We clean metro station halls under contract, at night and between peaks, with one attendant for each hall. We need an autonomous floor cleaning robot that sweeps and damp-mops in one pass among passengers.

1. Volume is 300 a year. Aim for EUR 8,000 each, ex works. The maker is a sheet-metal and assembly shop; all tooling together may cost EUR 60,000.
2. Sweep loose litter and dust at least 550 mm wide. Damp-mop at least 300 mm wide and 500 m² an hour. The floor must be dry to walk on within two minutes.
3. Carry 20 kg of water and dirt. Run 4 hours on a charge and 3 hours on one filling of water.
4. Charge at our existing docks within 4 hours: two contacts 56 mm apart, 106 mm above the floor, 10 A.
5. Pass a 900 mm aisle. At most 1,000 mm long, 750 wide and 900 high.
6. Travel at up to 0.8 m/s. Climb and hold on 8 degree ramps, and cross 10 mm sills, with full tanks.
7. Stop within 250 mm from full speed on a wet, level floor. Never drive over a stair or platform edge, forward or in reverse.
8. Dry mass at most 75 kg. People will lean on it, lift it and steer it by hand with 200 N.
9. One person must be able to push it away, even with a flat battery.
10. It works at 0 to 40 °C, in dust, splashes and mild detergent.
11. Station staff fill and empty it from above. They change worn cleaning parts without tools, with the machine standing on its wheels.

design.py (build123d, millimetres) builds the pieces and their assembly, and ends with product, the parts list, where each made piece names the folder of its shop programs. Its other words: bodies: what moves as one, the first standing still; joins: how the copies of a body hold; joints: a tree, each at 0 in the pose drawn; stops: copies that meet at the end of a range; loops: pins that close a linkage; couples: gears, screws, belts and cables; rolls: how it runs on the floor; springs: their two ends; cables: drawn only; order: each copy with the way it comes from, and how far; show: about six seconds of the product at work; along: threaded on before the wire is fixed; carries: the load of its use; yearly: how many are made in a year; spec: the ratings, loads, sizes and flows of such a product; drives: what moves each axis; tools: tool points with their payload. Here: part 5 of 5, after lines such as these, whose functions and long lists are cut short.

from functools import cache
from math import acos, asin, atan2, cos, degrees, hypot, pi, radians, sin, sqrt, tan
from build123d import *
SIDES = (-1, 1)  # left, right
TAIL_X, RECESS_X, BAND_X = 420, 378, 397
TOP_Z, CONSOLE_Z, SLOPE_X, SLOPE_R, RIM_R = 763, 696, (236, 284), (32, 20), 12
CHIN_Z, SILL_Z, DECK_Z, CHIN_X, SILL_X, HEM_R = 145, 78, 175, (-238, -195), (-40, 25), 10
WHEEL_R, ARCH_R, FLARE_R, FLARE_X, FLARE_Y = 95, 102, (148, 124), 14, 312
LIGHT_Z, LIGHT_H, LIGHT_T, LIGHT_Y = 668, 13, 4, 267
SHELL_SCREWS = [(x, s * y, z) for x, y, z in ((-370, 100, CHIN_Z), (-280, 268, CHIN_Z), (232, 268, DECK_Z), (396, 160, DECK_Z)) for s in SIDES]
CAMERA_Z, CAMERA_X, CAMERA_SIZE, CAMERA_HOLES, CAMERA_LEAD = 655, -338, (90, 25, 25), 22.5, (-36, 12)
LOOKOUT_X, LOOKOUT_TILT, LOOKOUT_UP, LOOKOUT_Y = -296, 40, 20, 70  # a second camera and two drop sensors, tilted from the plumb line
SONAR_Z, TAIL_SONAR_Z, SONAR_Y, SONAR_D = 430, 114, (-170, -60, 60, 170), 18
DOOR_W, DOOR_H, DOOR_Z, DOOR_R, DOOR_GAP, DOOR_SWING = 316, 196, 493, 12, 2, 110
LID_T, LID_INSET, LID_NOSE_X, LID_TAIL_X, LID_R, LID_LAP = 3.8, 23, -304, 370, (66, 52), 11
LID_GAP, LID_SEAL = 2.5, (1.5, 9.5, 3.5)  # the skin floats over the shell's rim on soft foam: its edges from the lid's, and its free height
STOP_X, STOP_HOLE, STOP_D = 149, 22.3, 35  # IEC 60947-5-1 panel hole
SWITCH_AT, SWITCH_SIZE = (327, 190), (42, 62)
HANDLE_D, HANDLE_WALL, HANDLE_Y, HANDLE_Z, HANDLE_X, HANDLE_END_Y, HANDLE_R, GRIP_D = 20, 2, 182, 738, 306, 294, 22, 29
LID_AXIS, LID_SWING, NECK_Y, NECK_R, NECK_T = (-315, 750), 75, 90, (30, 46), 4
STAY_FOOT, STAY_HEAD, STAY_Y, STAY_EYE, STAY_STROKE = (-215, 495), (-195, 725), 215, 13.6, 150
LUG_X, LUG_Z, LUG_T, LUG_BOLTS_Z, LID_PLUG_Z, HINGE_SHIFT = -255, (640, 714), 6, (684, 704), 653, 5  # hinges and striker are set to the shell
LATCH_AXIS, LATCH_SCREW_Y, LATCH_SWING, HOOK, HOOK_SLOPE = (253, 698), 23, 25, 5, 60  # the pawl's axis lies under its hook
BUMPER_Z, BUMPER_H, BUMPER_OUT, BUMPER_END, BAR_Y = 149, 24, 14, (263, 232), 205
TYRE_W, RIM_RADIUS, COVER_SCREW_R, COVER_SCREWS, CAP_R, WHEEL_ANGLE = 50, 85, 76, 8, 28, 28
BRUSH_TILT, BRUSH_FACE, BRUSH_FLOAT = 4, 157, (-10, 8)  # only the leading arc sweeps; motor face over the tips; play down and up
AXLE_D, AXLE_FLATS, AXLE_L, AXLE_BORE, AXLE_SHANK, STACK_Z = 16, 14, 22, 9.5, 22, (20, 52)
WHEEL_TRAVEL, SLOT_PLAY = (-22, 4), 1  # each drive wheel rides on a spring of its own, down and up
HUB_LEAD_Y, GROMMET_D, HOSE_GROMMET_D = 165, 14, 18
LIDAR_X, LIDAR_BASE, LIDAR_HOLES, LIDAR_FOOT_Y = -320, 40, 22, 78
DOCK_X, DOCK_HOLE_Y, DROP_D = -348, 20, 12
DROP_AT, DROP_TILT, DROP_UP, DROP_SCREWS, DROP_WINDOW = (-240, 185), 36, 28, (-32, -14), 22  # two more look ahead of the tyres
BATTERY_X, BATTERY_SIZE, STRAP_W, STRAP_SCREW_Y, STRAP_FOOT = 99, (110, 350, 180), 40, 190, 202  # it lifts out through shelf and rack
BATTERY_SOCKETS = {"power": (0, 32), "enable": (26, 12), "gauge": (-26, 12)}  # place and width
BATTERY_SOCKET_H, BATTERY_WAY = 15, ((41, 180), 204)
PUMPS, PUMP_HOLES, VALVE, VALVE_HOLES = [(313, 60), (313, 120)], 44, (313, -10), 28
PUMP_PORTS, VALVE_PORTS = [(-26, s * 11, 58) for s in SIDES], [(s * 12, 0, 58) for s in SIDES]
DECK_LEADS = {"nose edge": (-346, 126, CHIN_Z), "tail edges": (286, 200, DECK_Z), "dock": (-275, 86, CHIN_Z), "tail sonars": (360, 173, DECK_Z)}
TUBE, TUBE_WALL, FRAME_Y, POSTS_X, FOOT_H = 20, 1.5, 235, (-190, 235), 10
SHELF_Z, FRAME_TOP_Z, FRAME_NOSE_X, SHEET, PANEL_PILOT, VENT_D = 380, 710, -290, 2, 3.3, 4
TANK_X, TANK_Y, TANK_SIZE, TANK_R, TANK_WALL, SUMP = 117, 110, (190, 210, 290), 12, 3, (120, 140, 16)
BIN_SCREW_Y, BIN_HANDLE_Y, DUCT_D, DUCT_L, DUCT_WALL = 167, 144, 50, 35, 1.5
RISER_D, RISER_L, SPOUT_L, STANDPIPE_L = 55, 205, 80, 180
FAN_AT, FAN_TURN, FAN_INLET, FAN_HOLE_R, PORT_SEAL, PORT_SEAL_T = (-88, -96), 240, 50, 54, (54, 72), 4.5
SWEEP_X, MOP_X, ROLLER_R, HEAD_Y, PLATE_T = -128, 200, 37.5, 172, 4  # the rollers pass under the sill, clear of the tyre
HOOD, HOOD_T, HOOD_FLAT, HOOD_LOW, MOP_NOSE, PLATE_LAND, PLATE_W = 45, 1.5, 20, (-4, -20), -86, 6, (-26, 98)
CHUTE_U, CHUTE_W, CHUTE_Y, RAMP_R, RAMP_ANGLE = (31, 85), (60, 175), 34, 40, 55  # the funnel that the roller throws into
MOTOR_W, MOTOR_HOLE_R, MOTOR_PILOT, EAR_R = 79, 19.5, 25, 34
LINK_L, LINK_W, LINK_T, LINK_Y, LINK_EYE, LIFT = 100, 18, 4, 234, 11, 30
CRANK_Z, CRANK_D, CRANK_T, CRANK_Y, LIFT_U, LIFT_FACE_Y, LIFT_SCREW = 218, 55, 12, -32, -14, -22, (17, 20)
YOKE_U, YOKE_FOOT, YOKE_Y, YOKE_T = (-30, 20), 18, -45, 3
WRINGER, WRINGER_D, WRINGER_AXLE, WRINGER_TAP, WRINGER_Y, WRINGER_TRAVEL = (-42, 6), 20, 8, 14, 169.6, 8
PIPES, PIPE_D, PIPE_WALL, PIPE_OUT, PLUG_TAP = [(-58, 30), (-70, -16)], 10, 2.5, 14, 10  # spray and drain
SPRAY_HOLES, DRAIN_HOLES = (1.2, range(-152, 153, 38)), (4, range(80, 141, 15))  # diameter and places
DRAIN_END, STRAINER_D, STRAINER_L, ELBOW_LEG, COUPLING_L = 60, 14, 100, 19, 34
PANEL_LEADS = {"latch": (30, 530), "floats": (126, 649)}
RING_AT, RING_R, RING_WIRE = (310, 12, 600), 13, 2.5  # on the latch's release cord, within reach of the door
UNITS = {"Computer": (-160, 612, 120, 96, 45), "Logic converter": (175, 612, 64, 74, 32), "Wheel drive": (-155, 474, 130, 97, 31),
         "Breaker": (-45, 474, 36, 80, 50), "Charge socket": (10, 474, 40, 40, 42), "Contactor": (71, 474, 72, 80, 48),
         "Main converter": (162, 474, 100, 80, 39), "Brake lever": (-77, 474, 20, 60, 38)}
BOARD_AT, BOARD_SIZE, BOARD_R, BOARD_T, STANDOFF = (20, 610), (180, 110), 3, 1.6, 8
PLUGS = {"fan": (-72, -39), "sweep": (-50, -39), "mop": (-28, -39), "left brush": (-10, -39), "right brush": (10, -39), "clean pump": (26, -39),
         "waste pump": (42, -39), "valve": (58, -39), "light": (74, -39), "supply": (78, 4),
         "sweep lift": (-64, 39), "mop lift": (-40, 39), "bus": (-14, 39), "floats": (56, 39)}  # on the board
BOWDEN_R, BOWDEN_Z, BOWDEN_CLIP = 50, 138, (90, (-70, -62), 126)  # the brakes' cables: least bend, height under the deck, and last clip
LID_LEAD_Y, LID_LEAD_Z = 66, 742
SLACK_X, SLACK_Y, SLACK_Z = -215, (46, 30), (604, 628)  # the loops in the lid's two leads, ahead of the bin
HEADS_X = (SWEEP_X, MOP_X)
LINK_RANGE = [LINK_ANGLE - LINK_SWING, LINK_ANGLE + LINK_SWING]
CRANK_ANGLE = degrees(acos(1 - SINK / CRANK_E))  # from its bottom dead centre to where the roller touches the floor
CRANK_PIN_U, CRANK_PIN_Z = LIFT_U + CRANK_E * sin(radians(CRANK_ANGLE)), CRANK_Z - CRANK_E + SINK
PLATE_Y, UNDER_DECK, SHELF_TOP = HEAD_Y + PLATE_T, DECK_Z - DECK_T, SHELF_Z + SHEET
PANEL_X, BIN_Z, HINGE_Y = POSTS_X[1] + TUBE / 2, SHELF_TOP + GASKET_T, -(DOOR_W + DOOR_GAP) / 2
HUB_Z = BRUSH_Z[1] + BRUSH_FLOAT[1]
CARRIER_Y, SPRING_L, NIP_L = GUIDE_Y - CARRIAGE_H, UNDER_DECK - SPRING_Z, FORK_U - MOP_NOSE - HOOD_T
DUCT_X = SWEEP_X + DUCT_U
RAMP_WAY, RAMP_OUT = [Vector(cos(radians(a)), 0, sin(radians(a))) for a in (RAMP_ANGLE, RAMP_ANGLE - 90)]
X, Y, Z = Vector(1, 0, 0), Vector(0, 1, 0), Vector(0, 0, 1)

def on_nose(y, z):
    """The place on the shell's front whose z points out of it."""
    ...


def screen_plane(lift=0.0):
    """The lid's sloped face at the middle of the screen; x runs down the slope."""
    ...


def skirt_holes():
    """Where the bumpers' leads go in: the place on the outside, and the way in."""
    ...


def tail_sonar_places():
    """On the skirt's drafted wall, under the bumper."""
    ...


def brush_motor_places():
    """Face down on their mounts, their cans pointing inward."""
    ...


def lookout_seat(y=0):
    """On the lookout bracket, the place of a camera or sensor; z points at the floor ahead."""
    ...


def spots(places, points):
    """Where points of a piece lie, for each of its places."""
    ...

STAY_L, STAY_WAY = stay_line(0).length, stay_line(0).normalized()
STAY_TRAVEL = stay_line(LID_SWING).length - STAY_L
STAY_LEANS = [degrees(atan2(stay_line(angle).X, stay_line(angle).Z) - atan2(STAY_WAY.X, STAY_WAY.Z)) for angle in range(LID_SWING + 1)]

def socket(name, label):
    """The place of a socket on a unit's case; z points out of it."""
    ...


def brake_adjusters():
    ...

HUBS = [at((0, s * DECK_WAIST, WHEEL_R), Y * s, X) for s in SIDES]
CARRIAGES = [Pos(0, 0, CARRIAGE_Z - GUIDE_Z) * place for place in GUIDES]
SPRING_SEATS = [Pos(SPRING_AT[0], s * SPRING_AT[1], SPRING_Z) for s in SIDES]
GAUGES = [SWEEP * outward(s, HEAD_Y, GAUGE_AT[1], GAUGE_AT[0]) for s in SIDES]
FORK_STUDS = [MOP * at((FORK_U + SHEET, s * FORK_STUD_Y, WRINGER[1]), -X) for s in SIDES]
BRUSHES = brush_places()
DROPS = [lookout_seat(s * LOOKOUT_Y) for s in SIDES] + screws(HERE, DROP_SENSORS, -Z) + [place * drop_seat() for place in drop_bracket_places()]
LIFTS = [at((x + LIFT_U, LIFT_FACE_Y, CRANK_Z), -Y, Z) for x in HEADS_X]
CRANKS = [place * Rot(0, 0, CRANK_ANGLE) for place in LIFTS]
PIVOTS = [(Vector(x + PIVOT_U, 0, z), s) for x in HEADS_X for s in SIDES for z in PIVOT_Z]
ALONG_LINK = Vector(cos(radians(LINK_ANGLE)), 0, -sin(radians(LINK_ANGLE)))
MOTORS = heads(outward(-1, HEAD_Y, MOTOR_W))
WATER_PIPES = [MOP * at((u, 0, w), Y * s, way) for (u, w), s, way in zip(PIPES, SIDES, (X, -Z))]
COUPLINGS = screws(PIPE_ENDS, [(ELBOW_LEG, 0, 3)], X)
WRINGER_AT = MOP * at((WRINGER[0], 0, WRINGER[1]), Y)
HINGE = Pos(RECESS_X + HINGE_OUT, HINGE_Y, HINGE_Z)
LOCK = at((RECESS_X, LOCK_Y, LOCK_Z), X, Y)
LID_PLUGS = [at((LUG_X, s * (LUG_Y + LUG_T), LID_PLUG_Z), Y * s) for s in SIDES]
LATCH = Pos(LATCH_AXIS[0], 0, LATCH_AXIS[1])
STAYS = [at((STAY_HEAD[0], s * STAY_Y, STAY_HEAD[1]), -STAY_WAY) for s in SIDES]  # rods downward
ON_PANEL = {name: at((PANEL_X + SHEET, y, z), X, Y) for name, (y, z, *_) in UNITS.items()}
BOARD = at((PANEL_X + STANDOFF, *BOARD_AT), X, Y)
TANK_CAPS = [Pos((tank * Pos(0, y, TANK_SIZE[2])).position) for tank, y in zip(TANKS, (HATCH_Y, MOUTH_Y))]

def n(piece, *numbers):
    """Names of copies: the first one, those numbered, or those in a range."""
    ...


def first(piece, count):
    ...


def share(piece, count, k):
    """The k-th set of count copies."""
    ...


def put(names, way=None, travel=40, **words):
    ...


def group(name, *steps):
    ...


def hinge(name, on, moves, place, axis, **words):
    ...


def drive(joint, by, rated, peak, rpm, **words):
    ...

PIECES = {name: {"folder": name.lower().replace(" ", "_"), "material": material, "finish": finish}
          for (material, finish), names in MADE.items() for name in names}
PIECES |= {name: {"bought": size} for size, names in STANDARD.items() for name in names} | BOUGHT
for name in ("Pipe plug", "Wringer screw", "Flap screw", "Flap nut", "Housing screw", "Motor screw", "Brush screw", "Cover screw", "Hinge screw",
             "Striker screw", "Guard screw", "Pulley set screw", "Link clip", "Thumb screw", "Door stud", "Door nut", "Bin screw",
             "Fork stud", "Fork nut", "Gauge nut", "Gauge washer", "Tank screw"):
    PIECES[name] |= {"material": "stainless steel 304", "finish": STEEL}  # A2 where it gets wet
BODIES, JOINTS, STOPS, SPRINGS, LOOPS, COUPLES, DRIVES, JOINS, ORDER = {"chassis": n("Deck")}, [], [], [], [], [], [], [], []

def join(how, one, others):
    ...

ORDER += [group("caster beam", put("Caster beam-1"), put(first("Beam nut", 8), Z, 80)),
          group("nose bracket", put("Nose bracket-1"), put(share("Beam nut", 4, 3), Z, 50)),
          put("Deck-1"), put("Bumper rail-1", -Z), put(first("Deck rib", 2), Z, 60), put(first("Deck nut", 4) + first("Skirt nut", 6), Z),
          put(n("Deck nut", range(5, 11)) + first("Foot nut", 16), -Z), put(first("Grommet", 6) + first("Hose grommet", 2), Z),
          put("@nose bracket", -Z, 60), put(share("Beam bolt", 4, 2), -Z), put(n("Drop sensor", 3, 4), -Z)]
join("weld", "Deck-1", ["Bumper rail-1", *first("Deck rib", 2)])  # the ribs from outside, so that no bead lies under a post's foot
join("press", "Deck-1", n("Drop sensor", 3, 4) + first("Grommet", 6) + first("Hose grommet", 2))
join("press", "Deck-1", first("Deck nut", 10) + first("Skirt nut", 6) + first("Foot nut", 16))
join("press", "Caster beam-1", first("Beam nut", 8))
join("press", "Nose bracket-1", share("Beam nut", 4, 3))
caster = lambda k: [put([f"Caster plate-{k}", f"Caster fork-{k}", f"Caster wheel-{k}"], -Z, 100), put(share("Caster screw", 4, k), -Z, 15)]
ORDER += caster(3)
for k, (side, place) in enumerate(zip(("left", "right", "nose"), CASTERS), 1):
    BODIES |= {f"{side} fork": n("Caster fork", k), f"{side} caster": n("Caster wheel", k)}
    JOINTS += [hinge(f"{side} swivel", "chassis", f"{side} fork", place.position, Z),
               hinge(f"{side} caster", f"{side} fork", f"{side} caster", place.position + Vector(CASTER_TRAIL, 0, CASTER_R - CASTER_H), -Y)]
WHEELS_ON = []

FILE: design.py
for k, (side, s) in enumerate(zip(("left", "right"), SIDES), 1):
    hub = [f"{piece}-{k}" for piece in ("Hub drum", "Hub magnets", "Hub cover", "Tyre")] + share("Hub bearing", 2, k)
    carrier, seat = f"{side.capitalize()} carrier-1", SPRING_SEATS[k - 1].position
    BODIES |= {f"{side} carrier": [carrier, *share("Carriage screw", 4, k),
                                   *[f"{piece}-{k}" for piece in ("Guide carriage", "Hub stator", "Axle nut", "Spring mandrel", "Mandrel screw")]],
               f"{side} wheel": hub + share("Cover screw", COVER_SCREWS, k),
               f"{side} brush": [f"{piece}-{k}" for piece in ("Brush shaft", "Brush hub", "Hub set screw", "Brush washer", "Brush screw")],
               f"{side} bristles": n("Side brush", k)}
    brush = Plane(BRUSHES[k - 1]).offset(BRUSH_FACE)
    JOINTS += [{"name": f"{side} suspension", "type": "slide", "on": "chassis", "moves": f"{side} carrier", "at": CARRIAGES[k - 1].position, "axis": Z,
                "range": WHEEL_TRAVEL},
               hinge(f"{side} wheel", f"{side} carrier", f"{side} wheel", HUBS[k - 1].position, -Y),
               hinge(f"{side} brush", "chassis", f"{side} brush", brush.origin, brush.z_dir * s),
               {"name": f"{side} float", "type": "slide", "on": f"{side} brush", "moves": f"{side} bristles", "at": brush.offset(HUB_Z - BRUSH_FACE).origin,
                "axis": brush.z_dir, "range": BRUSH_FLOAT, "holds_by": "load"}]  # its own weight keeps the brush on the floor as it wears
    STOPS += [{"joint": f"{side} suspension", "at": end, "between": [f"Hub stator-{k}", f"Wheel bracket-{k}"]} for end in WHEEL_TRAVEL]
    SPRINGS.append({"copy": f"Wheel spring-{k}", "from": [f"{side} carrier", seat], "to": ["chassis", seat + Z * SPRING_L]})
    join("press", f"Drop bracket-{k}", n("Drop sensor", k + 4))
    DRIVES += [drive(f"{side} wheel", [f"Hub stator-{k}", f"Hub magnets-{k}"], 10, 18, 120, brake=True),
               drive(f"{side} brush", [f"Brush motor-{k}", f"Brush shaft-{k}"], 1, 2, 120)]
    ORDER += [group(f"{side} wheel unit", put(n("Wheel bracket", k)), put([f"Guide rail-{k}", f"Guide carriage-{k}"], Y * -s),
                    put(share("Guide screw", 2, k), Y * s), put(carrier, Y * -s), put(share("Carriage screw", 4, k), Y * -s),
                    put(n("Spring mandrel", k), Z, 120), put(n("Mandrel screw", k), -Z), put(n("Wheel spring", k), Z, 150)),
              put(f"@{side} wheel unit", -Z, 140), put(share("Bracket bolt", 4, k), Z),
              group(f"{side} brush drive", put(n("Brush mount", k)), put([f"Brush motor-{k}", f"Brush shaft-{k}"], brush.z_dir),
                    put(share("Gearmotor screw", 4, k), -brush.z_dir), put(n("Brush hub", k), -brush.z_dir), put(n("Hub set screw", k), Y * -s, 15)),
              put(f"@{side} brush drive", brush.z_dir, 110),
              group(f"{side} drop sensor", put(n("Drop bracket", k)), put(n("Drop sensor", k + 4), Plane(DROPS[k + 3]).z_dir)),
              put(f"@{side} drop sensor", Z, 60), put(share("Mount screw", 2, k) + share("Mount screw", 2, k + 2), Z)]
    WHEELS_ON += [put(n("Tie screw", k), Y * s), put(n("Hub stator", k) + hub, Y * s, 100), put(n("Axle nut", k), Y * -s),
                  put(share("Cover screw", COVER_SCREWS, k), Y * s)]  # they come fitted to the motor
ORDER += [put("Axle tie-1", -Z), *WHEELS_ON]

# Sensors, water and the upper frame. Steel is MIG welded, the stainless stub with 309L wire, and coated afterwards.
join("weld", "Shelf-1", first("Mid rail", 2) + ["Duct stub-2"])
join("weld", "Cross member-1", first("Hinge lug", 2) + ["Camera bracket-1", "Lookout bracket-1"])
join("press", "Lookout bracket-1", first("Drop sensor", 2))
join("weld", "Cross member-2", first("Lid guide", 2))
join("weld", "Rack-1", first("Post", 4))
join("press", "Dock block-1", first("Dock contact", 2))  # they come moulded in
join("glue", "Cross member-2", first("Lid buffer", 2))
for k in (1, 2):
    for post, foot in ((2 * k - 1, "Post foot"), (2 * k, "Rear foot")):
        join("weld", f"Post-{post}", [f"{foot}-{k}", f"Mid rail-{k}", f"Top rail-{k}"])
    join("weld", f"Top rail-{k}", first("Cross member", 2))
    join("weld", f"Post-{2 * k - 1}", n("Stay lug", k))
    join("press", f"Hinge lug-{k}", n("Lid plug", k))
    join("weld", f"Mid rail-{k}", ["Cross member-3"])
    ORDER.append(group(f"ladder {k}", put(n("Mid rail", k)), put(n("Post", 2 * k - 1), -X), put(n("Post", 2 * k), X),
                       put(n("Post foot", k) + n("Rear foot", k), -Z), put(n("Top rail", k), Z)))
LOOKING = Plane(lookout_seat()).z_dir
ORDER += [group("frame", put("@ladder 1"), put(first("Cross member", 3) + ["Rack-1"], Y, 100), put("@ladder 2", Y, 100),
                put("Shelf-1", path=[Z * 25, Y * 520]), put("Duct stub-2", -Z), put(first("Hinge lug", 2) + first("Lid guide", 2), Z, 90),
                put(first("Stay lug", 2), -X, 60), put("Camera bracket-1", -Z), put("Lookout bracket-1", Z),
                put(["Camera-2", *first("Drop sensor", 2)], LOOKING), put(n("Camera screw", 3, 4), -LOOKING),
                put("Camera-1", -X), put(first("Camera screw", 2), X),
                put("Lid plug-1", -Y), put("Lid plug-2", Y), put(first("Lid buffer", 2), Z), put("Fan-1", -Z, 120), put(first("Fan screw", 3), Z)),
          put(["Dock block-1", *first("Dock contact", 2)], -Z, 60), put(first("Dock screw", 2), Z),
          group("scanner", put("Lidar bracket-1"), put("Lidar-1", Z), put(first("Lidar screw", 4), -Z)), put("@scanner", Z, 100),
          put(first("Lidar foot screw", 2), Z),
          put(first("Pump", 2) + ["Valve-1"], Z, 80), put(first("Pump screw", 6), Z), put("Battery tray-1", Z)]

# Cleaning heads: TIG welded stainless steel on parallel links, each lifted by a crank. The brush throws to the rear, the sponge turns against the travel.
# Each roller slides out to the right once its door is off.
join("weld", "Chute roof-1", ["Sweep hood-1", "Sweep ramp-1", "Duct stub-1"])
join("weld", "Sweep ramp-1", ["Sweep plate-1", "Sweep idle plate-1"])
join("weld", "Spray pipe-1", ["Mop plate-1", "Mop idle plate-1"])
join("weld", "Mop door-1", ["Drain tray-1", "Drain pipe-1"])
join("weld", "Drain tray-1", ["Tray end-1"])
join("press", "Drain pipe-1", ["Strainer-1"])
for k, (pipe, s) in enumerate(zip(("Spray pipe-1", "Drain pipe-1"), SIDES), 1):
    join("press", f"Elbow-{k}", [pipe, f"Hose coupling-{k}"])
    join("clamp", f"Elbow clip-{k}", n("Elbow", k))
    join("clamp", f"Coupling clip-{k}", n("Elbow", k))
elbow = lambda k, way: [put(n("Elbow clip", k), way), put(n("Elbow", k), way), put(n("Coupling clip", k), Z), put(n("Hose coupling", k), Z)]
flap = lambda k, out, up: [put(n("Flap", k), out), put(n("Flap strip", k), out), put(share("Flap screw", 4, k), out),
                           put(share("Flap nut", 4, k), path=[out * -16, up * -70])]
WALLS = {"Sweep": [put("Sweep ramp-1", X), put("Chute roof-1", Z), put("Duct stub-1", Z)], "Mop": []}
gauge = lambda k, s: [put([f"Gauge stud-{k}", f"Gauge wheel-{k}"], path=[Y * s * -16, Z * -40]),
                      put(n("Gauge washer", k), Y * s), put(n("Gauge nut", k), Y * s)]
FORK = ["Wringer fork-1", "Wringer axle-1", *first("Fork stud", 2), *first("Wringer screw", 2), *first("Fork nut", 2)]
FITTINGS = {"Sweep": flap(1, -X, Z) + flap(2, RAMP_OUT, RAMP_WAY) + gauge(1, -1) + gauge(2, 1),
            "Mop": [put("Spray pipe-1", -Y, 380), put("Pipe plug-1", Y), *elbow(1, -Y)]}
WRINGER_IN = {"Sweep": [], "Mop": [put("@wringer fork", path=[X * 20, Z * -80]), put(first("Fork nut", 2), -X),
                                   put(["Wringer-1", "Wringer axle-1"], path=[X * 30, Z * -80]), put("Wringer screw-1", -Y), put("Wringer screw-2", Y)]}
ORDER.append(group("wringer fork", put("Wringer fork-1"), put(first("Fork stud", 2), X, 60), put(first("Wringer spring", 2), -X, 50)))
join("weld", "Wringer fork-1", first("Fork stud", 2))
ON_DOOR = {"Sweep": [], "Mop": [put("Drain tray-1", -Y), put("Tray end-1", -Y), put("Drain pipe-1", Y, 150), put("Pipe plug-2", path=[Y * -10, Z * 40]),
                                put("Strainer-1", path=[Y * -STRAINER_L, Z * 40]), *elbow(2, Y)]}
WAY_OUT = {"Sweep": [Y * 24, Vector(-12, 0, -6), Y * 180], "Mop": [Y * 520]}
ROLLERS = {"Sweep": (["Sweep roller-1"], -Y, 1, 2.2, 900), "Mop": (["Mop core-1", "Sponge-1"], Y, 3.5, 7, 75)}
BY_HAND = []
for k, (Head, x) in enumerate(zip(("Sweep", "Mop"), HEADS_X), 1):
    head, links, (roller, spin, rated, peak, rpm) = Head.lower(), range(4 * k - 3, 4 * k + 1), ROLLERS[Head]
    one = lambda *pieces: [f"{piece}-{k}" for piece in pieces]
    plates, studs = [f"{Head} plate-1", f"{Head} idle plate-1"], share("Door stud", 2, k)
    BODIES[f"{head} head"] = [f"{Head} hood-1", *plates, f"{Head} door-1", f"{Head} motor-1", *one("Lift yoke", "Belt", "Belt guard"),
                              *n("Link post", links), *share("Link clip", 4, k + 2), *share("Guard screw", 2, k), *studs, *share("Door nut", 2, k),
                              *share("Bearing housing", 2, k), *share("Outer ring", 2, k), *share("Housing screw", 6, k), *share("Motor screw", 4, k),
                              *[name for step in WALLS[Head] + FITTINGS[Head] + ON_DOOR[Head] for name in step["put"] if "Gauge wheel" not in name]]
    BODIES[f"{head} roller"] = roller + one("Drive stub", "Idle stub", "Large pulley", "Pulley set screw") + share("Inner ring", 2, k)
    BODIES[f"{head} rotor"] = [f"{Head} rotor-1", *one("Small pulley"), *n("Pulley set screw", k + 2)]
    BODIES[f"{head} crank"] = one("Lift shaft", "Lift crank", "Crank set screw") + n("Link pin", 8 + k) + n("Link clip", 16 + k)
    for j in links:
        pivot, s = PIVOTS[j - 1]
        pivot, body = pivot + Y * s * (LINK_Y + LINK_T / 2), f"link {j}"
        BODIES[body] = n("Link", j) + n("Link bush", j, j + 8)
        JOINTS.append(hinge(f"{head} lift" if j == links[0] else body, "chassis", body, pivot, -Y, range=LINK_RANGE))
        if j == links[0]:
            JOINTS.append(hinge(f"{head} level", body, f"{head} head", pivot + ALONG_LINK * LINK_L, Y, range=LINK_RANGE))
        else:
            LOOPS.append({"between": [body, f"{head} head"], "at": pivot + ALONG_LINK * LINK_L, "axis": Y})
        join("press", f"Link-{j}", n("Link bush", j, j + 8))
        join("weld", f"Link post-{j}", [plates[s > 0]])
        ORDER.append(group(body, put(n("Link", j)), put(n("Link bush", j), Y * s, 15), put(n("Link bush", j + 8), Y * -s, 15)))
    JOINTS += [hinge(f"{head} roller", f"{head} head", f"{head} roller", (x, 0, ROLLER_R), spin),
               hinge(f"{head} rotor", f"{head} head", f"{head} rotor", MOTORS[k - 1].position, spin),
               hinge(f"{head} crank", "chassis", f"{head} crank", LIFTS[k - 1].position, -Y, range=[-CRANK_ANGLE, 180 - CRANK_ANGLE])]
    COUPLES.append({"follows": f"{head} rotor", "drive": f"{head} roller", "between": one("Small pulley", "Large pulley"), "belt": f"Belt-{k}"})
    LOOPS.append({"between": [f"{head} head", f"{head} crank"], "type": "slot", "at": [x + CRANK_PIN_U, YOKE_Y - YOKE_T / 2, CRANK_PIN_Z], "axis": Y,
                  "along": X})
    DRIVES += [drive(f"{head} roller", [f"{Head} motor-1", f"{Head} rotor-1"], rated, peak, rpm),
               drive(f"{head} crank", one("Lift motor", "Lift shaft"), 4.5, 7, 10, brake=True)]  # no brake but its self-locking worm
    join("weld", f"{Head} hood-1", plates + one("Lift yoke"))
    join("weld", plates[1], studs)  # fused flush from the inside, as they are too soft to clinch into stainless plate
    journals = []
    for j, s, journal in zip((2 * k - 1, 2 * k), SIDES, one("Drive stub", "Idle stub")):
        join("press", f"Bearing housing-{j}", n("Outer ring", j))
        join("press", journal, n("Inner ring", j))
        ORDER.append(group(f"journal {j}", put(n("Bearing housing", j)), put([f"Outer ring-{j}", f"Inner ring-{j}"], Y * -s), put(journal, Y * -s, 60)))
        journals += [put(f"@journal {j}", Y * s, 50), put(share("Housing screw", 3, j), Y * s)]
    BY_HAND += [group(f"{head} door", put(f"{Head} door-1"), *ON_DOOR[Head], *journals[2:]),
                put(roller, Y, 520), put(f"@{head} door", path=WAY_OUT[Head]), put(share("Door nut", 2, k), Y, 15)]
    ORDER += [group(f"{head} idle side", put(plates[1]), put(studs, -Y)),
              group(f"{head} head", put(f"{Head} hood-1"), *WALLS[Head], put(plates[0], -Y), put(f"@{head} idle side", Y), put(n("Link post", links[:2]), -Y),
                    put(n("Link post", links[2:]), Y), put(one("Lift yoke"), Z), *FITTINGS[Head], *WRINGER_IN[Head], *journals[:2],
                    put([f"{Head} motor-1", f"{Head} rotor-1"], path=[Y * 32, Z * 100]), put(share("Motor screw", 4, k), -Y),
                    put(one("Large pulley"), -Y), put(one("Small pulley"), -Y), put(n("Pulley set screw", k, k + 2), X, 15),
                    put(one("Belt"), in_place="threaded"), put(one("Belt guard"), -Y, 50), put(share("Guard screw", 2, k), -Y),
                    *[put(f"@link {j}", Y * PIVOTS[j - 1][1], 20) for j in links], put(share("Link clip", 4, k + 2), X, 20)),
              group(f"{head} lift", put(one("Lift bracket")), put(one("Lift motor", "Lift shaft"), Y), put(share("Gearmotor screw", 4, k + 2), -Y),
                    put(one("Lift crank"), -Y), put(one("Crank set screw"), Plane(CRANKS[0]).y_dir)),
              put(f"@{head} lift", Z, 100), put(share("Lift screw", 2, k), Z)]
BODIES |= {"wringer fork": FORK, "wringer": ["Wringer-1"]}
JOINTS += [{"name": "wringer release", "type": "slide", "on": "mop head", "moves": "wringer fork", "at": WRINGER_AT.position, "axis": -X,
            "range": [0, WRINGER_TRAVEL]}, hinge("wringer", "wringer fork", "wringer", WRINGER_AT.position, Y)]
STOPS += [{"joint": "wringer release", "at": 0, "between": ["Fork nut-1", "Mop hood-1"]},
          {"joint": "wringer release", "at": WRINGER_TRAVEL, "between": ["Wringer screw-1", "Mop plate-1"]}]
for k, (side, stud, wheel) in enumerate(zip(("left", "right"), FORK_STUDS, GAUGES), 1):
    seat = stud.position - X * SHEET
    SPRINGS.append({"copy": f"Wringer spring-{k}", "from": ["wringer fork", seat], "to": ["mop head", seat - X * NIP_L]})
    BODIES[f"{side} gauge wheel"] = n("Gauge wheel", k)
    JOINTS.append(hinge(f"{side} gauge wheel", "sweep head", f"{side} gauge wheel", wheel.position, -Y))
COUPLES.append({"follows": "wringer", "drive": "mop roller", "between": ["Wringer-1", "Sponge-1"], "friction": True})
ORDER += [put("@frame", Z, 200), put(first("Frame bolt", 4), -Z), put("@caster beam", -Z, 100), put(first("Beam bolt", 4), -Z), *caster(1), *caster(2)]
for k, head in enumerate(("sweep", "mop"), 1):
    ORDER += [put(f"@{head} head", -Z, 240), put(share("Link pin", 2, 2 * k - 1), -Y), put(share("Link pin", 2, 2 * k), Y),
              put(share("Link clip", 4, k), -X, 15),
              put(n("Link pin", 8 + k), -Y, 280), put(n("Link clip", 16 + k), path=[Z * -14, X * (400 if k == 2 else -60)])]

# Battery, electrics, bin and tanks
join("rests", "Battery-1", ["Battery tray-1"])
join("glue", "Battery strap-1", first("Battery pad", 2))
join("press", "Panel-1", first("Standoff", 6) + first("Panel nut", 2 * len(UNITS)) + n("Grommet", 7, 8))
join("glue", "Shelf-1", first("Port seal", 2) + first("Bin foot", 4))
join("glue", "Bin lid-1", ["Bin seal-1"])
join("weld", "Bin-1", ["Riser-1", "Standpipe-1"])  # hot-air welded
join("weld", "Riser-1", ["Spout-1"])
join("press", "Bin-1", first("Bin insert", 2))  # the inserts are heat-set
join("press", "Waste tank-1", first("Tank insert", 2))  # heat-set too
join("press", "Standpipe-1", ["Filter-1"])
join("rests", "Bin-1", first("Bin foot", 4))
for name, cap in (("Waste tank-1", "Waste cap-1"), ("Clean tank-1", "Tank cap-1")):
    join("rests", name, ["Shelf-1"])
    join("press", name, [cap])
ORDER += [group("electrics", put("Panel-1"), put(first("Standoff", 6) + first("Panel nut", 2 * len(UNITS)), -X),
                put(n("Grommet", 7, 8), X), put("Power board-1", X), put(first("Board screw", 6), X),
                put([f"{name}-1" for name in UNITS], X, 60), put(first("Unit screw", 2 * len(UNITS)), X)),
          put("@electrics", X, 150), put(first("Panel screw", 4), X), put(first("Port seal", 2) + first("Bin foot", 4), Z, 350),
          put("Battery-1", Z, 560), group("strap", put("Battery strap-1"), put(first("Battery pad", 2), -Z, 220)), put("@strap", Z, 560),
          put(first("Strap screw", 2), Z),
          group("bin lid", put("Bin lid-1"), put("Bin seal-1", -Z), put("Bin handle-1", Z), put(first("Bin screw", 2), -Z),
                put("Filter-1", -Z), put("Thumb screw-3", path=[Z * 12, X * 40])),
          group("riser", put("Riser-1"), put("Spout-1", Y)),
          group("bin", put("Bin-1"), put("@riser", Z, 280), put("Standpipe-1", -Z, 200), put(first("Bin insert", 2), Z),
                put("@bin lid", Z, 110), put(first("Thumb screw", 2), Z)),
          group("waste tank", put("Waste tank-1"), put(first("Tank insert", 2), Z), put("Tank handle-1", Z), put(first("Tank screw", 2), Z, 60)),
          put("@bin", Z, 350), put("@waste tank", Z, 360), put("Clean tank-1", Z, 360), put(["Waste cap-1", "Tank cap-1"], Z, 330)]

# Lid, shell, door and skirt
join("weld", "Lid frame-1", first("Handle socket", 2) + first("Socket hanger", 2) + ["Lid beam-1"])
join("weld", "Lid beam-1", first("Swan neck", 2))
join("press", "Lid frame-1", n("Grommet", 9, 10))
join("press", "Lid-1", first("Handle sleeve", 2) + first("Handle cover", 2))
join("press", "Striker-1", first("Striker nut", 4))
join("press", "Skirt-1", first("Tail sonar", 4))
join("glue", "Lid-1", ["Lid frame-1"])  # elastic polyurethane; its bond line is left out
join("glue", "Lid-1", ["Screen seal-1", "Rim seal-1"])
join("snap", "Lid-1", ["Power switch-1"])
join("press", "Handle-1", ["Grip-1"])
join("glue", "Handle-1", ["Grip button-1"])
join("press", "Handle-2", ["Grip-2", "Grip cap-1"])
join("press", "Shell-1", first("Shell insert", len(SHELL_SCREWS)) + first("Sonar", 4) + ["Light strip-1"])  # the inserts are heat-set
join("glue", "Skirt-1", first("Skirt bracket", 6) + ["Left bumper-1", "Right bumper-1", "Tail bumper-1"])
join("glue", "Bumper rail-1", ["Nose bumper-1"])
BODIES |= {
    "lid": [*[f"{piece}-1" for piece in ("Lid", "Lid frame", "Lid beam", "Screen", "Screen glass", "Screen seal", "Screen clamp", "Stop button", "Stop collar",
                                         "Stop contacts", "Power switch", "Grip button", "Grip cap")],
            *[name for piece in ("Swan neck", "Handle socket", "Socket hanger", "Screen screw", "Handle", "Grip", "Handle screw", "Handle sleeve",
                                 "Handle cover") for name in first(piece, 2)],
            *n("Grommet", 9, 10), *n("Stay pin", 3, 4), *n("Lid clip", 5, 6),
            "Rim seal-1", "Striker-1", *[name for piece in ("Striker nut", "Striker washer", "Striker bolt") for name in first(piece, 4)]],
    "pawl": ["Latch pawl-1"],
    "door": ["Door-1", "Hinge wing-1", *n("Hinge screw", 3, 4), "Hinge plate-1", "Lock barrel-1", "Lock nut-1"], "key": ["Key-1", "Lock cam-1"],
}
JOINTS += [hinge("lid", "chassis", "lid", (LID_AXIS[0], 0, LID_AXIS[1]), -Y, range=[0, LID_SWING], holds_by=["Stay piston-1", "Stay tube-1"],
                 after={"latch": LATCH_SWING}),
           hinge("latch", "chassis", "pawl", LATCH.position, Y, range=[0, LATCH_SWING], holds_by=["Lid latch-1", "Latch pawl-1"]),
           hinge("door", "chassis", "door", HINGE.position, -Z, range=[0, DOOR_SWING], after={"lock": 90}),
           hinge("lock", "door", "key", LOCK.position, -X, range=[0, 90], holds_by=["Lock barrel-1", "Key-1"])]
for k, (side, s) in enumerate(zip(("left", "right"), SIDES), 1):
    rod, tube, foot = f"{side} stay rod", f"{side} stay tube", Vector(STAY_FOOT[0], s * STAY_Y, STAY_FOOT[1])
    BODIES |= {rod: [f"Stay rod-{k}", f"Stay piston-{k}"], tube: n("Stay tube", k)}
    JOINTS += [hinge(f"{side} stay foot", "chassis", rod, foot, Y, range=[min(STAY_LEANS), max(STAY_LEANS)]),
               {"name": f"{side} stay", "type": "slide", "on": rod, "moves": tube, "at": foot, "axis": STAY_WAY, "range": [0, STAY_TRAVEL],
                "holds_by": [f"Stay piston-{k}", f"Stay tube-{k}"]}]
    STOPS.append({"joint": "lid", "at": LID_SWING, "between": [f"Stay rod-{k}", f"Stay tube-{k}"]})
    LOOPS.append({"between": [tube, "lid"], "at": STAYS[k - 1].position, "axis": Y})
    join("weld", f"Socket hanger-{k}", n("Handle socket", k))
    ORDER += [put(BODIES[rod] + BODIES[tube], Z, 260), put(n("Stay pin", k), Y * s), put(n("Lid clip", k + 2), -Z, 15),
              put(n("Hinge post", k), Z, 100), put(share("Lug washer", 2, k), path=[Y * s * -10, Z * 100]), put(share("Lug bolt", 2, k), Y * -s, 20)]
ORDER += [group("striker", put("Striker-1"), put(first("Striker nut", 4), X)),
          group("lid frame", put("Lid frame-1"), put("Lid beam-1", -Z, 60), put(first("Swan neck", 2) + first("Socket hanger", 2), -Z, 60),
                put(first("Handle socket", 2), X, 60), put(n("Grommet", 9, 10), X),
                put("@striker", X), put(first("Striker washer", 4), -X, 20), put(first("Striker bolt", 4), -X, 20)),
          put("@lid frame", Z, 80), put("Hinge pin-1", -Y), put("Hinge pin-2", Y), put(first("Lid clip", 2), -Z, 15),
          *[put(n("Stay pin", k), path=[Y * s * -80, X * 60, Z * 80]) for k, s in enumerate(SIDES, 3)], put(n("Lid clip", 5, 6), -X, 15),
          put(["Lid latch-1", "Latch pawl-1"], path=[X * 14, Z * 80]), put(first("Latch screw", 2), X), put("Release ring-1", X),
          group("door", put("Door-1"), put("Hinge plate-1", -X), put(["Hinge leaf-1", "Hinge wing-1"], X), put(n("Hinge screw", 3, 4), X),
                put(["Lock barrel-1", "Key-1"], X), put("Lock nut-1", -X)),
          group("shell", put("Shell-1"), put(first("Shell insert", len(SHELL_SCREWS)), -Z, 20), put("Light strip-1", X),
                *[put(n("Sonar", k), on_nose(y, SONAR_Z).z_dir) for k, y in enumerate(SONAR_Y, 1)],
                put("Door frame-1", path=[X * -40, Z * -600]), put(first("Striker screw", 2), X), put("@door", X, 60), put(first("Hinge screw", 2), X),
                put("Lock cam-1", path=[X * -30, Z * -500])),  # its screw is left out
          put("@shell", Z, 750), put(first("Shell screw", len(SHELL_SCREWS)), -Z),
          group("skirt", put("Skirt-1"), put(first("Skirt bracket", 6), Z, 60), put("Left bumper-1", X - Y), put("Right bumper-1", X + Y),
                put("Tail bumper-1", X), put(first("Tail sonar", 4), tail_sonar_places()[0].z_dir)),
          put("@skirt", path=[Vector(10, 0, -14), X * 400]), put(first("Skirt screw", 6), -Z, 170),
          put("Nose bumper-1", path=[Z * -21, X * -180]), *BY_HAND,
          # Flats drive the side brushes; their screws carry no torque, and have a locking patch
          *[put(first(piece, 2), -Plane(BRUSHES[0]).z_dir, 60) for piece in ("Side brush", "Brush washer", "Brush screw")],
          group("console", put("Lid-1"), put("Rim seal-1", -Z), put("Screen seal-1", screen_plane().z_dir),
                put(["Screen-1", "Screen glass-1"], screen_plane().z_dir),
                put("Screen clamp-1", -screen_plane().z_dir), put(first("Screen screw", 2), -screen_plane().z_dir),
                put(["Stop button-1", "Stop collar-1"], Z), put("Stop contacts-1", -Z), put("Power switch-1", Z), put(first("Handle sleeve", 2), X)),
          put("@console", Z, 120),
          *[group(f"handle {k}", put(n("Handle", k)), put(n("Grip", k), along=f"Handle-{k}"), put(end, Y * s))
            for k, s, end in ((1, -1, "Grip button-1"), (2, 1, "Grip cap-1"))],
          put("@handle 1", X, 120), put("@handle 2", X, 120), put(first("Handle screw", 2), Z), put(first("Handle cover", 2), Z)]

# Cables and hoses. They end at the tips of their plugs, barbs and stubs, and ties and clips are left out

def run(body, d, *points, bend=None):
    """Stations along straight runs on one body, joined by bends of the radius given, or of three and a quarter diameters."""
    pts = [Vector(*p) for p in points]
    ways = [(b - a).normalized() for a, b in zip(pts, pts[1:])]
    stations = [(pts[0], ways[0])]
    for corner, before, after in zip(pts[1:], ways, ways[1:]):
        reach = (bend or 3.25 * d) * tan(radians(before.get_angle(after)) / 2)
        stations += [(corner - before * reach, before), (corner + after * reach, after)]
    return [[body, point, way] for point, way in stations + [(pts[-1], ways[-1])]]


def lead(d, *points, body="chassis", then=None, finish="black rubber", bend=None):
    """A cable that is tied along its points; then names a moving body and its points there, with a free loop between."""
    return {"d": d, "finish": finish, "through": run(body, d, *points, bend=bend) + (run(then[0], d, *then[1:]) if then else [])}


def hose(*points, **words):
    return lead(PIPE_D - 1, *points, finish="clear", **words)


def plug(name, lane, pin=0):
    """Out of a plug of the power board, as far as its lane in x."""
    spot = (BOARD * Pos(PLUGS[name][0] + pin, PLUGS[name][1], BOARD_T)).position
    return [tuple(spot), (lane, spot.Y, spot.Z)]


def drop(name, lane, y, z, pin=0):
    """From a plug across the panel to y, and down to z."""
    start = plug(name, lane, pin)
    return [*start, (lane, y, start[0][2]), (lane, y, z)]


def terminal(name, label):
    return (ON_PANEL[name] * socket(name, label)).position


def level(point, z):
    return (point.X, point.Y, z)


def link(d, one, other, way, reach, **words):
    """A loop between two terminals that face the same way."""
    far = max(Vector(one).dot(way), Vector(other).dot(way)) + reach
    return lead(d, one, *[Vector(p) + way * (far - Vector(p).dot(way)) for p in (one, other)], other, **words)


def forward(label, end_x):
    """From the computer's left side along the outside of the frame."""
    start = terminal("Computer", label)
    return [start, (start.X, -SIDE_Y, start.Z), (end_x, -SIDE_Y, start.Z)]


def axle(side, d, x, *points, **words):
    """Forward from the last of the points, past the battery, down through the deck, and in a slack loop into a hub motor's axle, x off its middle."""
    s, z = -1 if side == "left" else 1, points[-1][2]
    down = [(x, s * LANE_Y, z), (x, s * HUB_LEAD_Y, z), (x, s * HUB_LEAD_Y, UNDER_DECK - 14), (x, s * (HUB_LEAD_Y - 12), UNDER_DECK - 26)]
    return lead(d, *points, *down, then=(f"{side} carrier", *[(x, s * (CARRIER_Y - AXLE_L - y), WHEEL_R) for y in (26, 0)]), **words)


def bowden(side, start, y, x):
    """Straight down from the lever through the deck's air outlet, forward between the mop's motor and yoke, and in one free bend into an axle."""
    s = -1 if side == "left" else 1
    return lead(3, start, level(start, BOWDEN_Z), (BOWDEN_CLIP[0], y, BOWDEN_CLIP[2]), bend=BOWDEN_R, finish=GREY_LEAD,
                then=(f"{side} carrier", *[(x, s * (CARRIER_Y - AXLE_L - way), WHEEL_R) for way in (26, 0)]))


def front(label, lane):
    """Out of the safety controller's front, as far as its lane in x."""
    spot = terminal("Contactor", label)
    return [spot, (lane, spot.Y, spot.Z)]


def down(label, lane, z):
    """Out of the safety controller's front, and down its lane to z."""
    return [*front(label, lane), (lane, terminal("Contactor", label).Y, z)]


def ahead(label, lane, across, along):
    """From the safety controller to the right side at one height, and down to the height at which it runs forward."""
    return [*down(label, lane, across), (lane, SIDE_Y, across), (lane, SIDE_Y, along)]


def battery(label):
    """Out of a socket on the battery, and back under the shelf's flange."""
    spot = Vector(BATTERY_X + BATTERY_SIZE[0] / 2 - 5, BATTERY_SOCKETS[label][0], DECK_Z + SHEET + BATTERY_SIZE[2] + BATTERY_SOCKET_H / 2)
    return [spot, (182, spot.Y, spot.Z), (212, spot.Y, BATTERY_LANE)]


def tail(k, aside=0):
    """Out of the back of a drop sensor; its two leads lie side by side in x."""
    return [(DROPS[k] * Pos(0, 0, -z)).position + X * aside for z in (20, 34)]


def lid_plug(s, z):
    return (LID_PLUGS[s > 0] * Pos(0, 0, z)).position


def lid_slack(s):
    """From a lid plug into a loop that hangs untied, and pays out as the lid opens."""
    return [lid_plug(s, -34), *[(LUG_X, s * SLACK_Y[0], z) for z in (LID_PLUG_Z, SLACK_Z[0])], *[(SLACK_X, s * SLACK_Y[1], z) for z in SLACK_Z]]


SIDE_Y, WET_X, ORANGE, YELLOW, GREY_LEAD = FRAME_Y + 15, 232, "#c8500f rubber", "yellow rubber", "grey rubber"  # the shell's hem passes outside SIDE_Y
BELOW_NECK, BEHIND_MEMBER = FRAME_TOP_Z - TUBE - 6, FRAME_NOSE_X + TUBE + 7  # the lookout's leads are tied under the front member, out of the hinge's swing
LANE_Y, OUTER_LANE, BATTERY_LANE = 210, 218, 352  # what runs forward inside the frame stays out of the battery's way up
SONAR_TAILS, REAR_TAILS = [on_nose(y, SONAR_Z).offset(-20).origin for y in SONAR_Y], [place.offset(-20).origin for place in tail_sonar_places()]
BARBS, FLOAT_SOCKETS = spots(TANK_CAPS, [(58, 0, 15)]), spots(TANK_CAPS, [(34, -15, 15)])
PORTS = spots([Pos(x, y, DECK_Z) for x, y in PUMPS], PUMP_PORTS) + spots([Pos(*VALVE, DECK_Z)], VALVE_PORTS)
ELBOWS, CANS = spots(COUPLINGS, [(0, 0, COUPLING_L)]), spots(brush_motor_places(), [(78, 0, -31.5)])
EDGES, BOWDENS = [Vector(spot) for spot, way in skirt_holes()], spots([ON_PANEL["Brake lever"]], brake_adjusters())
MOTOR_Z, FLOOR_CAMERA = ROLLER_R + MOTOR_W, [(lookout_seat(CAMERA_LEAD[0]) * Pos(0, 0, -z)).position for z in (22, 0)]
BREAKER_IN, DOCK_IN, CONVERTER_OUT = terminal("Breaker", "battery"), terminal("Charge socket", "dock"), terminal("Main converter", "out")
STOP_IN, DRIVE_IN, STATUS_IN = terminal("Contactor", "stop"), terminal("Wheel drive", "safety"), terminal("Computer", "safety")
LEFT_OUT, RIGHT_OUT, GAUGE_IN = terminal("Wheel drive", "left"), terminal("Wheel drive", "right"), terminal("Computer", "battery")
EDGE_IN, LEVER_OUT = terminal("Contactor", "nose edge"), terminal("Brake lever", "contacts")
(NOSE_HOLE, TAIL_HOLE, DOCK_HOLE, SONAR_HOLE), (LATCH_HOLE, FLOAT_HOLE) = [p[:2] for p in DECK_LEADS.values()], PANEL_LEADS.values()
DUCT_TOP = ROLLER_R + CHUTE_W[1] + HOOD_T + DUCT_L

POWER = [
    lead(10, *battery("power"), (255, 0, BATTERY_LANE), (335, BREAKER_IN.Y, BATTERY_LANE), (335, BREAKER_IN.Y, BREAKER_IN.Z), BREAKER_IN, finish=ORANGE),
    link(8, terminal("Breaker", "load"), terminal("Contactor", "in"), Z, 28, finish=ORANGE),
    link(8, terminal("Contactor", "wheels"), terminal("Wheel drive", "in"), -Z, 34, finish=ORANGE),
    link(8, terminal("Contactor", "converter"), terminal("Main converter", "in"), -Z, 34, finish=ORANGE),
    link(6, terminal("Charge socket", "out"), terminal("Breaker", "charge"), Z, 26, finish=ORANGE),
    lead(6, (DOCK_X, 55, 118), (DOCK_X, DOCK_HOLE[1], 118), *[(*DOCK_HOLE, z) for z in (118, 234)], (DOCK_HOLE[0], SIDE_Y, 234),
         (DOCK_IN.X, SIDE_Y, 234), (DOCK_IN.X, SIDE_Y, 410), level(DOCK_IN, 410), DOCK_IN, finish=ORANGE),
    lead(8, *plug("supply", 338), (338, CONVERTER_OUT.Y, CONVERTER_OUT.Z), CONVERTER_OUT, finish=ORANGE),
    lead(5, terminal("Contactor", "logic"), *[level(terminal(*end), 545) for end in (("Contactor", "logic"), ("Logic converter", "in"))],
         terminal("Logic converter", "in"), finish=ORANGE),
    link(5, terminal("Logic converter", "out"), terminal("Computer", "in"), Z, 18, finish=ORANGE),
]
MOTOR_LEADS = [
    axle("left", 6, -1.6, LEFT_OUT, level(LEFT_OUT, 245), (220, -LANE_Y, 245)),
    axle("right", 6, -1.6, RIGHT_OUT, level(RIGHT_OUT, 378), (RIGHT_OUT.X, LANE_Y, 378), (RIGHT_OUT.X, LANE_Y, 300)),
    *[bowden(side, start, y, 3.1) for side, start, y in zip(("left", "right"), BOWDENS, BOWDEN_CLIP[1])],
    lead(7, *drop("fan", 302, -LANE_Y, 300), (FAN_AT[0], -LANE_Y, 300), (FAN_AT[0], FAN_AT[1] - 42, 300)),
    *[lead(6, *drop(head, lane, -LANE_Y, z), (x + side, -LANE_Y, z), (x + side, -110, low), (x + side * 0.6, -110, low),
           then=(f"{head} head", (x, -110, MOTOR_Z + r + 8), (x, -110, MOTOR_Z + r)))
      for head, lane, z, x, side, low, r in (("sweep", 310, 285, SWEEP_X, 80, 245, 28.5), ("mop", 318, 270, MOP_X, 55, 235, 21))],
    *[lead(5, *drop(f"{side} brush", lane, s * OUTER_LANE, 220), (can.X, s * OUTER_LANE, 220), level(can, 220), can)
      for side, s, lane, can in zip(("left", "right"), SIDES, (342, 326), CANS)],
    lead(5, *drop("sweep lift", 326, -OUTER_LANE, 325), (SWEEP_X + LIFT_U - 28, -OUTER_LANE, 325), (SWEEP_X + LIFT_U - 28, -34, 345),
         (SWEEP_X + LIFT_U, -6, 345), (SWEEP_X + LIFT_U, -6, CRANK_Z + 95)),
    lead(5, *drop("mop lift", 334, -OUTER_LANE, 311), (MOP_X + LIFT_U + 30, -OUTER_LANE, 311), (MOP_X + LIFT_U, -150, 335), (MOP_X + LIFT_U, -6, 335),
         (MOP_X + LIFT_U, -6, CRANK_Z + 95)),
    *[lead(4, *drop(name, lane, LANE_Y, z), (x, LANE_Y, z), (x, pump[1], DECK_Z + 24), (pump[0] + 36, pump[1], DECK_Z + 24))
      for name, lane, z, x, pump in zip(("clean pump", "waste pump"), (318, 310), (207, 199), (376, 368), PUMPS)],
    lead(4, *drop("valve", 302, LANE_Y, 191), (382, LANE_Y, 191), (382, -70, 191), (VALVE[0], -70, DECK_Z + 26), (VALVE[0], VALVE[1] - 34, DECK_Z + 26)),
    lead(4, *plug("light", 285), (355, 80, LIGHT_Z), (355, 0, LIGHT_Z), (BAND_X, 0, LIGHT_Z)),
]
SIGNALS = [
    lead(4, *plug("bus", 285), (285, 6, 620), terminal("Computer", "board")),
    lead(4, terminal("Computer", "wheels"), terminal("Wheel drive", "bus")),
    lead(4, *forward("floor camera", -270), *[(-282, y, BELOW_NECK) for y in (-205, -78)],
         *[(BEHIND_MEMBER, -54, z) for z in (BELOW_NECK, 745)], *FLOOR_CAMERA),
    lead(4, *forward("camera", -285), (-312, -200, CAMERA_Z), (CAMERA_X + 12, -100, CAMERA_Z), (CAMERA_X + 12, -CAMERA_SIZE[0] / 2, CAMERA_Z)),
    lead(5, *forward("lidar", -262), (-262, -SIDE_Y, 210), (-262, -60, 210), (LIDAR_X, -60, 210), (LIDAR_X, -30, 210)),
    lead(4, *forward("sonars", -274), (-274, -SIDE_Y, SONAR_Z), (-300, SONAR_Y[0] - 3, SONAR_Z), SONAR_TAILS[0] - Y * 3),
    *[link(4, one + Y * 3, other - Y * 3, X, 16) for one, other in zip(SONAR_TAILS, SONAR_TAILS[1:])],
    lead(3, *battery("gauge"), (250, BATTERY_SOCKETS["gauge"][0], BATTERY_LANE), (250, -214, BATTERY_LANE), (GAUGE_IN.X, GAUGE_IN.Y - 16, BATTERY_LANE),
         GAUGE_IN - Y * 16, GAUGE_IN),
    *[lead(3, *plug("floats", 294 - 2 * s, 2.5 * s), *[(x, FLOAT_HOLE[0] - 2 * s, FLOAT_HOLE[1]) for x in (294 - 2 * s, WET_X + 2 * s)],
           *[(WET_X + 8, y, FLOAT_HOLE[1] + 12 - 6 * s) for y in (FLOAT_HOLE[0] - 30, end.Y)], (214, end.Y, end.Z), end)
      for s, end in zip(SIDES, FLOAT_SOCKETS)],
]
SAFETY = [
    lead(4, *down("drive", 312, 425), (312, DRIVE_IN.Y, 425), (312, DRIVE_IN.Y, DRIVE_IN.Z), DRIVE_IN, finish=YELLOW),
    lead(4, *down("status", 326, 540), (326, STATUS_IN.Y, 540), level(STATUS_IN, 540), STATUS_IN, finish=YELLOW),
    lead(3, *down("brake lever", 318, 530), (318, LEVER_OUT.Y, 530), level(LEVER_OUT, 530), LEVER_OUT, finish=YELLOW),
    lead(3, *down("battery", 322, BATTERY_LANE), (250, BATTERY_SOCKETS["enable"][0], BATTERY_LANE), *battery("enable")[::-1], finish=YELLOW),
    lead(4, *ahead("lidar", 340, 408, 208), (-262, SIDE_Y, 208), (-262, 60, 208), (LIDAR_X, 60, 208), (LIDAR_X, 30, 208), finish=YELLOW),
    lead(3, *ahead("front drop", 333, 400, 216), (-232, SIDE_Y, 216), (-232, 226, 206), (-232, 205, 206), (DROP_AT[0] + 2, 180, 204), *tail(5, 2)[::-1],
         finish=YELLOW),
    lead(3, *tail(5, -2), (-246, 120, 192), (-246, -120, 192), *tail(4, -2)[::-1], finish=YELLOW),
    lead(3, *tail(4, 2), (DROP_AT[0] + 2, -180, 204), (-238, -180, 600), (-275, -170, 630), *[(-275, y, BELOW_NECK) for y in (-170, -92)],
         *[(BEHIND_MEMBER, -LOOKOUT_Y, z) for z in (BELOW_NECK, 745)], *tail(0, 2)[::-1], finish=YELLOW),
    lead(3, *tail(0, -2), *tail(1)[::-1], finish=YELLOW),
    lead(3, *down("rear drop", 352, 392), (352, -236, 392), (352, -236, 206), (372, -234, 206), *tail(2, -2)[::-1], finish=YELLOW),
    lead(3, *tail(2, 2), (386, -208, 214), (386, 208, 214), *tail(3)[::-1], finish=YELLOW),
    lead(4, *down("tail sonars", 320, 365), (*SONAR_HOLE, 330), (*SONAR_HOLE, REAR_TAILS[3].Z + 1), REAR_TAILS[3] + Y * 3, finish=YELLOW),
    *[link(4, one + Y * 3, other - Y * 3, -X, 14, finish=YELLOW) for one, other in zip(REAR_TAILS, REAR_TAILS[1:])],
    lead(3, *front("nose edge", 347), (347, SIDE_Y, EDGE_IN.Z), (347, SIDE_Y, 199), (-270, SIDE_Y, 199), (-292, 240, 208),
         *[(*NOSE_HOLE, z) for z in (208, 128)], (on_nose(NOSE_HOLE[1], CHIN_Z).origin.X + 17, NOSE_HOLE[1], 128), finish=YELLOW),
    lead(3, *down("tail edges", 326, 384), (334, 190, 384), (334, TAIL_HOLE[1], 384), (334, TAIL_HOLE[1], 245), (*TAIL_HOLE, 245), (*TAIL_HOLE, BUMPER_Z),
         (TAIL_HOLE[0], 262, BUMPER_Z), EDGES[1] - X * 2 - Y * 28, EDGES[1] - X * 2, finish=YELLOW),
    *[lead(3, side + X * 2, side + X * 2 - Y * s * 16, (372, s * 272, BUMPER_Z), (403, s * 246, BUMPER_Z), end - X * 14, end, finish=YELLOW)
      for s, side, end in zip(SIDES, EDGES, EDGES[2:])],
    lead(4, *front("latch", 310), (310, *LATCH_HOLE), (WET_X, *LATCH_HOLE), (WET_X, 8, 687), (PANEL_X, 8, 687), finish=YELLOW),
    lead(2, (PANEL_X + 26, RING_AT[1], 700), (*RING_AT[:2], 700), Vector(RING_AT) + Z * RING_R, finish="red rubber"),  # the latch's release cord
    lead(6, *front("stop", 354), (354, SIDE_Y, STOP_IN.Z), (LUG_X, SIDE_Y, STOP_IN.Z), (LUG_X, SIDE_Y, LID_PLUG_Z), lid_plug(1, 28), finish=YELLOW),
]
LID_LEADS = [
    lead(6, *forward("screen", LUG_X), lid_plug(-1, 28)),
    *[lead(6, *lid_slack(s), finish=finish, then=("lid", *[(LUG_X, s * SLACK_Y[1], z) for z in (706, 734)], *points))
      for s, finish, points in ((-1, "black rubber", [(-100, -SLACK_Y[1], 734), (60, -LID_LEAD_Y, LID_LEAD_Z), (253, -LID_LEAD_Y, LID_LEAD_Z)]),
                                (1, YELLOW, [(60, SLACK_Y[1], 734), (100, 0, 730), (STOP_X - 15, 0, 730)]))],
    lead(4, (STOP_X + 15, 0, LID_LEAD_Z), (182, 0, LID_LEAD_Z), (190, LID_LEAD_Y, LID_LEAD_Z), (234, LID_LEAD_Y, LID_LEAD_Z), (248, LID_LEAD_Y, 728),
         (318, LID_LEAD_Y, 696), (322, LID_LEAD_Y, 662), (*SWITCH_AT, 662), (*SWITCH_AT, CONSOLE_Z + LID_GAP + LID_T - 20), body="lid"),
    lead(3, (HANDLE_X - 3, 20 - HANDLE_END_Y, HANDLE_Z), (HANDLE_X - 3, -HANDLE_Y - 14, HANDLE_Z), (HANDLE_X - 18, 1 - HANDLE_Y, HANDLE_Z),
         (260, 5.2 - HANDLE_Y, HANDLE_Z), (168, 5.2 - HANDLE_Y, HANDLE_Z), (STOP_X, -145, 751), (STOP_X, -50, 751), (STOP_X, -32, 738), (STOP_X, -15, 738),
         body="lid"),
]
HOSES = [
    lead(DUCT_D + 4, (DUCT_X, 0, SHELF_Z - DUCT_L), (DUCT_X, 0, SHELF_Z - DUCT_L - 8),  # a concertina hose, drawn smooth
         then=("sweep head", (DUCT_X, 0, DUCT_TOP + 8), (DUCT_X, 0, DUCT_TOP)), finish=GREY_LEAD),
    hose(BARBS[1], (WET_X, BARBS[1].Y, BARBS[1].Z), (WET_X, BARBS[1].Y, 305), level(PORTS[5], 305), PORTS[5]),
    link(PIPE_D - 1, PORTS[4], PORTS[0], Z, 36, finish="clear"),
    hose(PORTS[1], level(PORTS[1], 285), (222, 40, 285), (222, ELBOWS[0].Y, 285), level(ELBOWS[0], 285), level(ELBOWS[0], 200),
         then=("mop head", ELBOWS[0] + Z * 10, ELBOWS[0])),
    hose(PORTS[3], level(PORTS[3], 268), (215, ELBOWS[1].Y, 268), level(ELBOWS[1], 268), level(ELBOWS[1], 200),
         then=("mop head", ELBOWS[1] + Z * 10, ELBOWS[1])),
    hose(PORTS[2], level(PORTS[2], 325), (280, -20, 325), (WET_X, BARBS[0].Y, 325), (WET_X, BARBS[0].Y, BARBS[0].Z), BARBS[0]),
]

product = {
    "name": "Driverless floor sweeper-mop",
    "yearly": 300,
    "pieces": PIECES,
    "bodies": BODIES,
    "joins": JOINS,
    "joints": JOINTS,
    "stops": STOPS,
    "loops": LOOPS,
    "couples": COUPLES,
    "drives": DRIVES,
    "springs": SPRINGS,
    "rolls": {"along": -X, "wheels": [["left wheel", "Tyre-1"], ["right wheel", "Tyre-2"], ["left caster", "Caster wheel-1"],
                                      ["right caster", "Caster wheel-2"], ["nose caster", "Caster wheel-3"]]},
    # Rails
    #   38.4 V, 40 A: battery > breaker > safety contactor > wheel drive (2 x 15 A) and main converter. Dock and socket charge through the breaker, 10 A.
    #   24 V, 20 A: main converter > power board, fused in four groups, with a fifth fuse for its controller.
    #   12 V, 6 A: logic converter, fed through a 5 A fuse ahead of the contactor > computer, which feeds screen, lidar, both cameras (5 V) and nose sonars.
    #   The rocker closes the battery's enable input, through the safety controller. Off, the computer has 20 s to shut down; then the pack's own
    #   switch opens, and every rail is dead. It still takes a charge. Its gauge tells the computer the charge left, on CAN.
    # Drivers and inputs
    #   Hub motors with their encoders and brakes: wheel drive, one 6 mm cable each through the hollow axle. CAN to the computer.
    #   Fan 6.3 A, sweep motor 4.2 A, mop motor 1.7 A: built-in drivers. The power board gives each its supply, speed and enable, both pulled down,
    #   and reads its tacho. Each roller has a shunt with an amplifier as well: no pulses for 0.3 s, or 1.5 times its current, stops it and lifts its head.
    #   Water: the clean pump and its valve run one second in thirty, 3 litres an hour; the waste pump follows them.
    #   Side brushes 1 A, pumps 0.4 A, valve 0.2 A, light 0.2 A: low-side MOSFETs on the power board. A shunt stops a jammed brush at 2 A.
    #   Lifts 0.6 A: an H-bridge each on the power board, with their limit switches in the same cable.
    #   The clean tank's low float and the waste tank's high one: inputs of the power board, on CAN.
    #   Lidar, level camera, floor camera (it sees the floor from 190 ahead of the bumper) and four nose sonars in a chain: computer.
    # Safety controller, fed ahead of its contactor
    #   Inputs, two NC channels each: stop button, lid latch, brake lever, the lidar's protective field, and three chains that it feeds with 12 V:
    #   four front drop sensors, two rear ones, four tail sonars (in reverse). A broken lead, a blind sensor or a missing floor opens a chain.
    #   Nose edge and the chain of tail edges are each watched through an 8k2 end resistor. Rocker, reset and grip button lie in the stop button's cable.
    #   It also feeds the latch's coil, and tells the computer its state; the computer's answer on that cable, every 50 ms, is its watchdog.
    #   It reads the encoders through the quick-stop cable, and trips above 0.8 m/s forward or 0.3 in reverse.
    #   Any input trips the wheel drive's quick stop within 50 ms, 2 m/s2 on a wet floor; after 0.5 s the contactor cuts every drive, and the brakes close
    #   until reset. A stop takes 200 forward and 38 in reverse; the drop sensors lead nose caster, tyres and rear casters by 680, 240 and 79.
    #   The field reaches 350 ahead of the bumper and is 760 wide. Under 0.1 m/s, for docking, it is muted, and the nose edge guards a stop of 8.
    #   Field and tail sonars alone need no reset: the drives come back 2 s after they are clear.
    #   The grip button feeds the brakes through the quick-stop cable, for pushing while the drives are cut.
    #   With no power at all, the lever behind the door lifts the brakes; while it is pulled, the controller takes no reset.
    "cables": POWER + MOTOR_LEADS + SIGNALS + SAFETY + LID_LEADS + HOSES,
    "tools": [{"on": "Shelf-1", "at": [TANK_X / 2, 0, SHELF_TOP], "payload_kg": 20}],
    "carries": [{"on": ["Shelf-1"], "newtons": 200}],
    "spec": {"grams": 75000,
             "size": [865, 660, 786], "volts": 38.4, "run_hours": 4,  # at 1.2 kPa of suction and 0.5 m/s it draws 255 W
             "loads": [{"on": "Grip-2", "newtons": 200, "way": way} for way in (-Z, Z, Y)],  # someone leans on a handle, lifts it, or steers
             "flows": [{"of": "water", "bar": 1, "in": ELBOWS[0] - Z * 3, "out": (WATER_PIPES[0] * Pos(PIPE_D / 2 - 1, 0, 0)).position, "bore": 1},
                       {"of": "water", "bar": 0.2, "in": (WATER_PIPES[1] * Pos(PIPE_D / 2 - 1, 0, DRAIN_HOLES[1][2])).position, "out": ELBOWS[1] - Z * 3,
                        "bore": 3.5},
                       {"of": "air", "bar": 0.02, "in": [DUCT_X, 0, SHELF_Z - DUCT_L + 3], "out": [DUCT_X, SPOUT_L - 10, BIN_Z + RISER_L], "bore": 45}]},
    "order": ORDER,
    "show": [{"move": {"sweep crank": 180 - CRANK_ANGLE, "mop crank": 180 - CRANK_ANGLE}, "seconds": 1},
             {"move": {"sweep crank": 0, "mop crank": 0}, "seconds": 1},
             {"move": {"roll": 600, "left brush": 1440, "right brush": 1440, "sweep roller": 3600, "mop roller": 900}, "seconds": 3, "steady": True},
             {"move": {"latch": LATCH_SWING, "lock": 90}, "seconds": 0.4}, {"move": {"lid": LID_SWING, "door": DOOR_SWING}, "seconds": 1.4}],
}
